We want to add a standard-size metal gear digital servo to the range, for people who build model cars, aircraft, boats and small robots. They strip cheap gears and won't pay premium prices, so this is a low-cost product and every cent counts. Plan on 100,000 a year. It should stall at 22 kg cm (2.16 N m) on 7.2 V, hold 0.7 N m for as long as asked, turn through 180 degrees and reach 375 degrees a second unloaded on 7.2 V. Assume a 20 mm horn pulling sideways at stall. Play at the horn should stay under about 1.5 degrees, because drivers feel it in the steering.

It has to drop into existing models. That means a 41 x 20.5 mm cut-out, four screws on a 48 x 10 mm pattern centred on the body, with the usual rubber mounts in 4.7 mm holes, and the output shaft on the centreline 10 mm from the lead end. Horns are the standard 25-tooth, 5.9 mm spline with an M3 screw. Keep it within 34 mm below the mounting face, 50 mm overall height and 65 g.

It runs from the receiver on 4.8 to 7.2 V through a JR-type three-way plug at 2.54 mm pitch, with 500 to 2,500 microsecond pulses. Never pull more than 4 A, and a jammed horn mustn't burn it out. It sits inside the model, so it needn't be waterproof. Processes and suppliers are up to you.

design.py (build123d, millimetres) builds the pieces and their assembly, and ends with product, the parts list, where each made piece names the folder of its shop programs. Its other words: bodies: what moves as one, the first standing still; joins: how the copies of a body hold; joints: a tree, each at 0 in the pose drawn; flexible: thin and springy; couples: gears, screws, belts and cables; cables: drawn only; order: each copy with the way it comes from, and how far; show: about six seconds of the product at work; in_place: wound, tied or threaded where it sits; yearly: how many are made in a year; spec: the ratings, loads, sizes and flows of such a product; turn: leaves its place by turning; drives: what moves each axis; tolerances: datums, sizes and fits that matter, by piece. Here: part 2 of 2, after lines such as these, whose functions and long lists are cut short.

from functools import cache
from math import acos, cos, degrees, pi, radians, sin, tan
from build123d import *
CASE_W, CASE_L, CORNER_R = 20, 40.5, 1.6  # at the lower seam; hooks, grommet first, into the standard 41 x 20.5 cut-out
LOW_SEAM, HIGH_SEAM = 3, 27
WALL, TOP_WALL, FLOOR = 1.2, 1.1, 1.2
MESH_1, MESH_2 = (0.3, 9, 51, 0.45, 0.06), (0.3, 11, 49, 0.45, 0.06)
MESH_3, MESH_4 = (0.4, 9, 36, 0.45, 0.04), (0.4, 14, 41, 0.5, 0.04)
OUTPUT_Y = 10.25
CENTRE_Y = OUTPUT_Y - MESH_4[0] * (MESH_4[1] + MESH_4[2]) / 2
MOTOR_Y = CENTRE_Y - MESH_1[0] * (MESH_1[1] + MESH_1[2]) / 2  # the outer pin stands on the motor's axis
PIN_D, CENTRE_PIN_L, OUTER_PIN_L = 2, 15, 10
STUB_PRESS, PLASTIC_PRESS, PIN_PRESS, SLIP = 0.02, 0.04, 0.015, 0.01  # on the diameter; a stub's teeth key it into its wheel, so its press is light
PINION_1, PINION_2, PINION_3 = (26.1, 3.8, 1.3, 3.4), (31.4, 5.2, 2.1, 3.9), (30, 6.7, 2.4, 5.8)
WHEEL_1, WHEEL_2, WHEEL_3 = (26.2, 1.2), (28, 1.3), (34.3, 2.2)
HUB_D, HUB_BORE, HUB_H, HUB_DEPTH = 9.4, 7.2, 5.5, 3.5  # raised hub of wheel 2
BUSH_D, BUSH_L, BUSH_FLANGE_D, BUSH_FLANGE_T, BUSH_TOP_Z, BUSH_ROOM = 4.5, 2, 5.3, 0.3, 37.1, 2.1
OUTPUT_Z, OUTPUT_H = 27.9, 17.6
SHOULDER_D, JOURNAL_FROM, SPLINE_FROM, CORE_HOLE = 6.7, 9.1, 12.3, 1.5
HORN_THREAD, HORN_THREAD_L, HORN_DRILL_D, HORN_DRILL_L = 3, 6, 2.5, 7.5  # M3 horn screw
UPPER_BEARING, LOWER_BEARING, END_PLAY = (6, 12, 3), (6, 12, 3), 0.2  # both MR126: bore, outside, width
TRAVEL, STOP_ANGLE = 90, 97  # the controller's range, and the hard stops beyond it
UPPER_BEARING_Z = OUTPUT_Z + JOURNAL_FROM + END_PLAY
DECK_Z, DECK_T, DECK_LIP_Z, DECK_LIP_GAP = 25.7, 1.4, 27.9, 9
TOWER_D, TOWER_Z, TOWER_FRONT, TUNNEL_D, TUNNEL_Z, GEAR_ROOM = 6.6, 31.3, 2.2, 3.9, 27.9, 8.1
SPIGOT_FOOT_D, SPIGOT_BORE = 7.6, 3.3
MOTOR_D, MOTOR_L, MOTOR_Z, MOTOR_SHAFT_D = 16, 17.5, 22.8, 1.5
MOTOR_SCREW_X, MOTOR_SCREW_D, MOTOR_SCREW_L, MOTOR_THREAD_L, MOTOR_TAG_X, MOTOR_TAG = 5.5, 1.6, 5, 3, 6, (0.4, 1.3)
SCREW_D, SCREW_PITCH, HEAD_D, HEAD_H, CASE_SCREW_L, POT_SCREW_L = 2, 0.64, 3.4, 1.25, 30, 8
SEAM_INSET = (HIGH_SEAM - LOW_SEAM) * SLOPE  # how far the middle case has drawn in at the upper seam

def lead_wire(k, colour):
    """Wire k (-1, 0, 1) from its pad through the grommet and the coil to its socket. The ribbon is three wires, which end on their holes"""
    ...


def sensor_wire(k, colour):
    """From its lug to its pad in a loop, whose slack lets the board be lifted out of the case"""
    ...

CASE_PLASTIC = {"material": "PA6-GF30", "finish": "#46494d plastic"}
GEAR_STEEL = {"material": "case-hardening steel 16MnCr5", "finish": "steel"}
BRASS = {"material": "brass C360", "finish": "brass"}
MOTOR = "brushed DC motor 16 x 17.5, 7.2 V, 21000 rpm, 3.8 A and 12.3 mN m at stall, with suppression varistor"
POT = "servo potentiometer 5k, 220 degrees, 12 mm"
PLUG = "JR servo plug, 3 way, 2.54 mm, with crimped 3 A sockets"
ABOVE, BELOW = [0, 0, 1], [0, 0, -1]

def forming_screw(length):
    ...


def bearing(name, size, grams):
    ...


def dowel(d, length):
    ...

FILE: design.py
def upright(name, moves, y, z):
    return {"name": name, "type": "hinge", "on": "case", "moves": moves, "at": [0, y, z], "axis": ABOVE}


def geared(follows, drive, mesh, between):
    return {"follows": follows, "drive": drive, "ratio": -mesh[2] / mesh[1], "between": between}


def seat_datums(centre_z, outer_z):
    """The upper seam, the centre pin's seat and the outer pin's."""
    return [[CASE_W / 2 - SEAM_INSET - TOP_WALL / 2, 0, HIGH_SEAM], [0, CENTRE_Y, centre_z], [0, MOTOR_Y, outer_z]]


def held_seat(y, z, x=0, **band):
    return {"at": [x, y, z], "position": 0.12, **band}


def held_face(x, y, z):
    return {"at": [x, y, z], "place": 0.06}


def held_stub(pinion, stub_on_top=False):
    _, length, stub_l, stub_d = pinion
    z = length - stub_l / 2 if stub_on_top else stub_l / 2
    return {"features": [{"at": [0, 0, length / 2], "size": [0, 0.018]}, {"at": [stub_d / 2, 0, z], "size": [-0.012, 0.012]}]}


def held_socket(pinion, z):
    return {"features": [{"at": [(pinion[3] - STUB_PRESS) / 2, 0, z], "size": [-0.005, 0.006]}]}


def put(*copies, way=ABOVE, travel=25):
    return {"put": list(copies), "from": way, "travel": travel}


product = {
    "name": "Standard digital servo with metal gears, 22 kg cm, 180 degrees",
    "yearly": 100000,
    "pieces": {
        "Top case": {"folder": "top_case", **CASE_PLASTIC},
        "Middle case": {"folder": "middle_case", **CASE_PLASTIC},
        "Bottom cover": {"folder": "bottom_cover", **CASE_PLASTIC},
        "Output gear": {"folder": "output_gear", **GEAR_STEEL, "finish": "nickel"},
        "First wheel": {"folder": "wheel_1", **BRASS},
        "First pinion": {"folder": "pinion_1", **GEAR_STEEL},
        "Second wheel": {"folder": "wheel_2", **GEAR_STEEL},
        "Second pinion": {"folder": "pinion_2", **GEAR_STEEL},
        "Third wheel": {"folder": "wheel_3", **GEAR_STEEL},
        "Third pinion": {"folder": "pinion_3", **GEAR_STEEL},
        "Motor pinion": {"folder": "motor_pinion", "material": "alloy steel 42CrMo4", "finish": "steel"},
        "Pin bush": {"folder": "pin_bush", **BRASS},
        "Board": {"folder": "board", "material": "FR4", "finish": "green plastic"},
        "Grommet": {"folder": "grommet", "material": "rubber EPDM", "finish": "black rubber"},
        "Sensor coupler": {"folder": "coupler", "material": "acetal (POM)", "finish": "white plastic"},
        "Label": {"folder": "label", "material": "PET", "finish": "#f5946c plastic"},
        "Travel sticker": {"folder": "travel_sticker", "material": "PET", "finish": "white plastic"},
        "Case screw": forming_screw(CASE_SCREW_L),
        "Potentiometer screw": forming_screw(POT_SCREW_L),
        "Motor screw": {"bought": f"ISO7045 M{MOTOR_SCREW_D}x{MOTOR_SCREW_L}"},  # set with thread locker, which no join lists
        "Centre pin": dowel(PIN_D, CENTRE_PIN_L),
        "Outer pin": dowel(PIN_D, OUTER_PIN_L),
        "Upper bearing inner ring": bearing("MR126", UPPER_BEARING, 0.4),
        "Upper bearing outer ring": bearing("MR126", UPPER_BEARING, 0.85),
        "Lower bearing inner ring": bearing("MR126", LOWER_BEARING, 0.4),
        "Lower bearing outer ring": bearing("MR126", LOWER_BEARING, 0.85),
        "Motor": {"bought": MOTOR, "material": "steel", "finish": "zinc steel", "grams": 11,
                  "threads": [{"male": False, "d": MOTOR_SCREW_D, "pitch": 0.35, "from": [s * MOTOR_SCREW_X, 0, 0], "to": [s * MOTOR_SCREW_X, 0, -MOTOR_THREAD_L]} for s in (1, -1)]},
        "Motor rotor": {"bought": MOTOR, "material": "steel", "finish": "copper", "grams": 5},
        "Potentiometer": {"bought": POT, "material": "PBT-GF30", "finish": "#1f5f3f plastic", "grams": 1.2},
        "Potentiometer shaft": {"bought": POT, "material": "brass", "finish": "brass", "grams": 0.8},
        "Plug housing": {"bought": PLUG, "material": "PBT-GF30", "finish": "#35373a plastic", "grams": 0.25},
        "Plug socket": {"bought": PLUG, "material": "phosphor bronze", "finish": "gold", "grams": 0.08},
        "Twist tie": {"bought": "plastic-coated twist tie 1.6 x 75", "material": "PVC", "finish": "#46494d plastic", "grams": 0.3, "flexible": True},
    },
    "bodies": {
        "case": ["Middle case-1"],
        "output": ["Output gear-1", "Sensor coupler-1", "Upper bearing inner ring-1", "Lower bearing outer ring-1", "Potentiometer shaft-1"],
        "gear 3": ["Third wheel-1", "Third pinion-1"],
        "gear 2": ["Second wheel-1", "Second pinion-1"],
        "gear 1": ["First wheel-1", "First pinion-1"],
        "rotor": ["Motor rotor-1", "Motor pinion-1"],
    },
    "joins": [
        ["First pinion-1", "First wheel-1", "press"], ["Second pinion-1", "Second wheel-1", "press"], ["Third pinion-1", "Third wheel-1", "press"],
        ["Motor pinion-1", "Motor rotor-1", "press"], ["Sensor coupler-1", "Output gear-1", "press"], ["Sensor coupler-1", "Potentiometer shaft-1", "press"],
        # Both bearings are light push fits; what keeps them is the closed case, with 0.2 of end play
        ["Lower bearing outer ring-1", "Output gear-1", "press"], ["Upper bearing outer ring-1", "Top case-1", "press"],
        ["Pin bush-1", "Middle case-1", "press"], ["Pin bush-2", "Top case-1", "press"], ["Pin bush-3", "Top case-1", "press"], ["Outer pin-1", "Middle case-1", "press"],
        ["Board-1", "Motor-1", "solder"], ["Label-1", "Top case-1", "glue"],
        ["Travel sticker-1", "Middle case-1", "glue"],  # it laps over the seam and sticks to the bottom cover too
    ],
    "joints": [
        {**upright("output", "output", OUTPUT_Y, OUTPUT_Z + JOURNAL_FROM), "range": [-TRAVEL, TRAVEL]},
        upright("gear 3", "gear 3", CENTRE_Y, WHEEL_3[0]),
        upright("gear 2", "gear 2", MOTOR_Y, WHEEL_3[0]),
        upright("gear 1", "gear 1", CENTRE_Y, WHEEL_2[0]),
        upright("rotor", "rotor", MOTOR_Y, MOTOR_Z),
    ],
    "couples": [
        geared("gear 3", "output", MESH_4, ["Third pinion-1", "Output gear-1"]),
        geared("gear 2", "gear 3", MESH_3, ["Second pinion-1", "Third wheel-1"]),
        geared("gear 1", "gear 2", MESH_2, ["First pinion-1", "Second wheel-1"]),
        geared("rotor", "gear 1", MESH_1, ["Motor pinion-1", "First wheel-1"]),
    ],
    # Idle: 21000 rpm / 296 is 426 degrees a second at 7.2 V, and 355 (0.17 s for 60 degrees) at 6 V.
    # Holding the rated torque takes 0.73 A, 1 W in the winding, which rises 55 K.
    # Stall with the pull of a 20 mm horn puts 270 N on the lower bearing and 240 N on the upper (static rating 295 N each).
    "drives": [{"joint": "output", "by": ["Motor-1", "Motor rotor-1"], "rated": 0.7, "peak": 2.16, "speed": 375, "brake": False}],
    # Supply: 4.8 to 7.2 V, 0.9 A lasting and 3.5 A for 2 s, from the receiver by the red wire; return by the brown one (22 AWG; the sockets bear 3 A without end).
    # Logic rail: 3.3 V, 10 mA, from the board's regulator U2, for the controller U1 and the potentiometer.
    # Command: pulses of 500 to 2500 microseconds by the orange wire to U1.
    # Motor: H-bridge Q1, Q2, Q4 and Q5, through its two tags, which are soldered into the board.
    # Protection: U1 reads the motor's current at the shunt R10. It caps it at the stall torque, and after 2 s holds its mean square to that of 0.9 A (winding at 120 C).
    # Potentiometer: three wires (red 3.3 V, white wiper, black ground) to the board and U1's converter.
    # There is no brake and no stop button: cutting the supply stops it.
    "cables": [*[lead_wire(k, colour) for k, colour in zip((-1, 0, 1), ("#8a5f55", "#e8402f", "#f9a23c"))],
               *[sensor_wire(k, colour) for k, colour in enumerate(("red", "white", "black"))]],
    "order": [
        {"put": ["Middle case-1"]},
        put("Pin bush-1", "Outer pin-1"),
        put("Potentiometer-1", "Potentiometer shaft-1", way=BELOW, travel=35),
        put("Potentiometer screw-1", "Potentiometer screw-2", way=BELOW),
        {"group": "motor", "steps": [{"put": ["Motor-1", "Motor rotor-1"]}, put("Motor pinion-1")]},
        put("@motor", way=BELOW, travel=30),
        put("Motor screw-1", "Motor screw-2"),
        {"group": "gear 1", "steps": [{"put": ["First wheel-1"]}, put("First pinion-1")]},
        {"put": ["@gear 1"], "turn": {"at": [0, MOTOR_Y + TOWER_FRONT, sum(WHEEL_1)], "axis": [1, 0, 0], "angle": 22}, "path": [[0, 1.39, 0.56], [0, 0, 15]]},
        put("Centre pin-1"),
        {"group": "gear 2", "steps": [{"put": ["Second wheel-1"]}, put("Second pinion-1")]},
        put("@gear 2"),
        {"group": "output", "steps": [{"put": ["Output gear-1"]}, put("Sensor coupler-1", way=BELOW), put("Lower bearing inner ring-1", "Lower bearing outer ring-1", way=BELOW)]},
        put("@output"),  # with the potentiometer first turned to half its resistance, flats across the case, and the lug toward the cable
        {"group": "gear 3", "steps": [{"put": ["Third wheel-1"]}, put("Third pinion-1", way=BELOW)]},
        put("@gear 3"),  # the train is greased here; the grease is no piece
        {"group": "top", "steps": [{"put": ["Top case-1"]}, put("Pin bush-2", "Pin bush-3", way=BELOW), put("Upper bearing inner ring-1", "Upper bearing outer ring-1", way=BELOW)]},
        put("@top"),
        # Grommet and plug are on the lead, and all six wires soldered, before the board goes in; cables have no step
        put("Board-1", way=BELOW),
        put("Grommet-1", way=BELOW),
        put("Bottom cover-1", way=BELOW),
        put(*[f"Case screw-{k}" for k in (1, 2, 3, 4)], way=BELOW, travel=40),
        put("Label-1"),
        put("Travel sticker-1", way=[0, -1, 0]),
        put("Plug housing-1", *[f"Plug socket-{k}" for k in (1, 2, 3)], way=[-1, 0, 0]),
        {"put": ["Twist tie-1"], "in_place": "wound"},
    ],
    "show": [{"move": {"output": TRAVEL}, "seconds": 1.2}, {"move": {"output": -TRAVEL}, "seconds": 2}, {"move": {"output": 45}, "seconds": 1.5}, {"move": {"output": 0}, "seconds": 1}],
    "spec": {"grams": 58,
             "volts": 7.2, "watts": 25, "mates": [["Output gear-1", f"M{HORN_THREAD}"]],
             # Stall torque, and its pull across the spline from a 20 mm horn
             "loads": [{"joint": "output", "newton_metres": 2.16}, {"on": "Output gear-1", "newtons": 108, "way": [1, 0, 0], "at": [0, OUTPUT_Y, OUTPUT_Z + OUTPUT_H - 1.5]}]},
    # The seats set the gear centres and the end float. They are measured from the centre pin's, and held closer than the rest of each moulding
    "tolerances": {
        "Middle case": {"datums": seat_datums(DECK_Z - 1, TOWER_Z - 1),
                        "features": [held_seat(MOTOR_Y, TOWER_Z - 1, size=[-0.03, 0.04]), held_seat(MOTOR_Y, MOTOR_Z + 1),
                                     held_seat(OUTPUT_Y, OUTPUT_Z + 1, LOWER_BEARING[0] / 2 - SLIP, size=[-0.06, 0.02]),
                                     held_face(BUSH_D / 2 + 0.3, CENTRE_Y, DECK_Z), held_face(0, MOTOR_Y - PIN_D, TOWER_Z), held_face(SPIGOT_FOOT_D / 2 - 0.4, OUTPUT_Y, OUTPUT_Z)]},
        "Top case": {"datums": seat_datums(BUSH_TOP_Z + 1, BUSH_TOP_Z + 1),
                     "features": [*[held_seat(y, BUSH_TOP_Z + 1) for y in (OUTPUT_Y, MOTOR_Y)],
                                  *[held_face(BUSH_D / 2 + 0.7, y, BUSH_TOP_Z) for y in (CENTRE_Y, MOTOR_Y)], held_face(UPPER_BEARING[1] / 2 - 0.3, OUTPUT_Y, UPPER_BEARING_Z + UPPER_BEARING[2])]},
        # Bore, stub and socket keep each wheel tight on its pinion, and the pinion free on its pin
        "First pinion": held_stub(PINION_1), "Second pinion": held_stub(PINION_2), "Third pinion": held_stub(PINION_3, stub_on_top=True),
        "First wheel": held_socket(PINION_1, WHEEL_1[1] / 2), "Second wheel": held_socket(PINION_2, (HUB_DEPTH + HUB_H) / 2), "Third wheel": held_socket(PINION_3, WHEEL_3[1] / 2),
    },
}
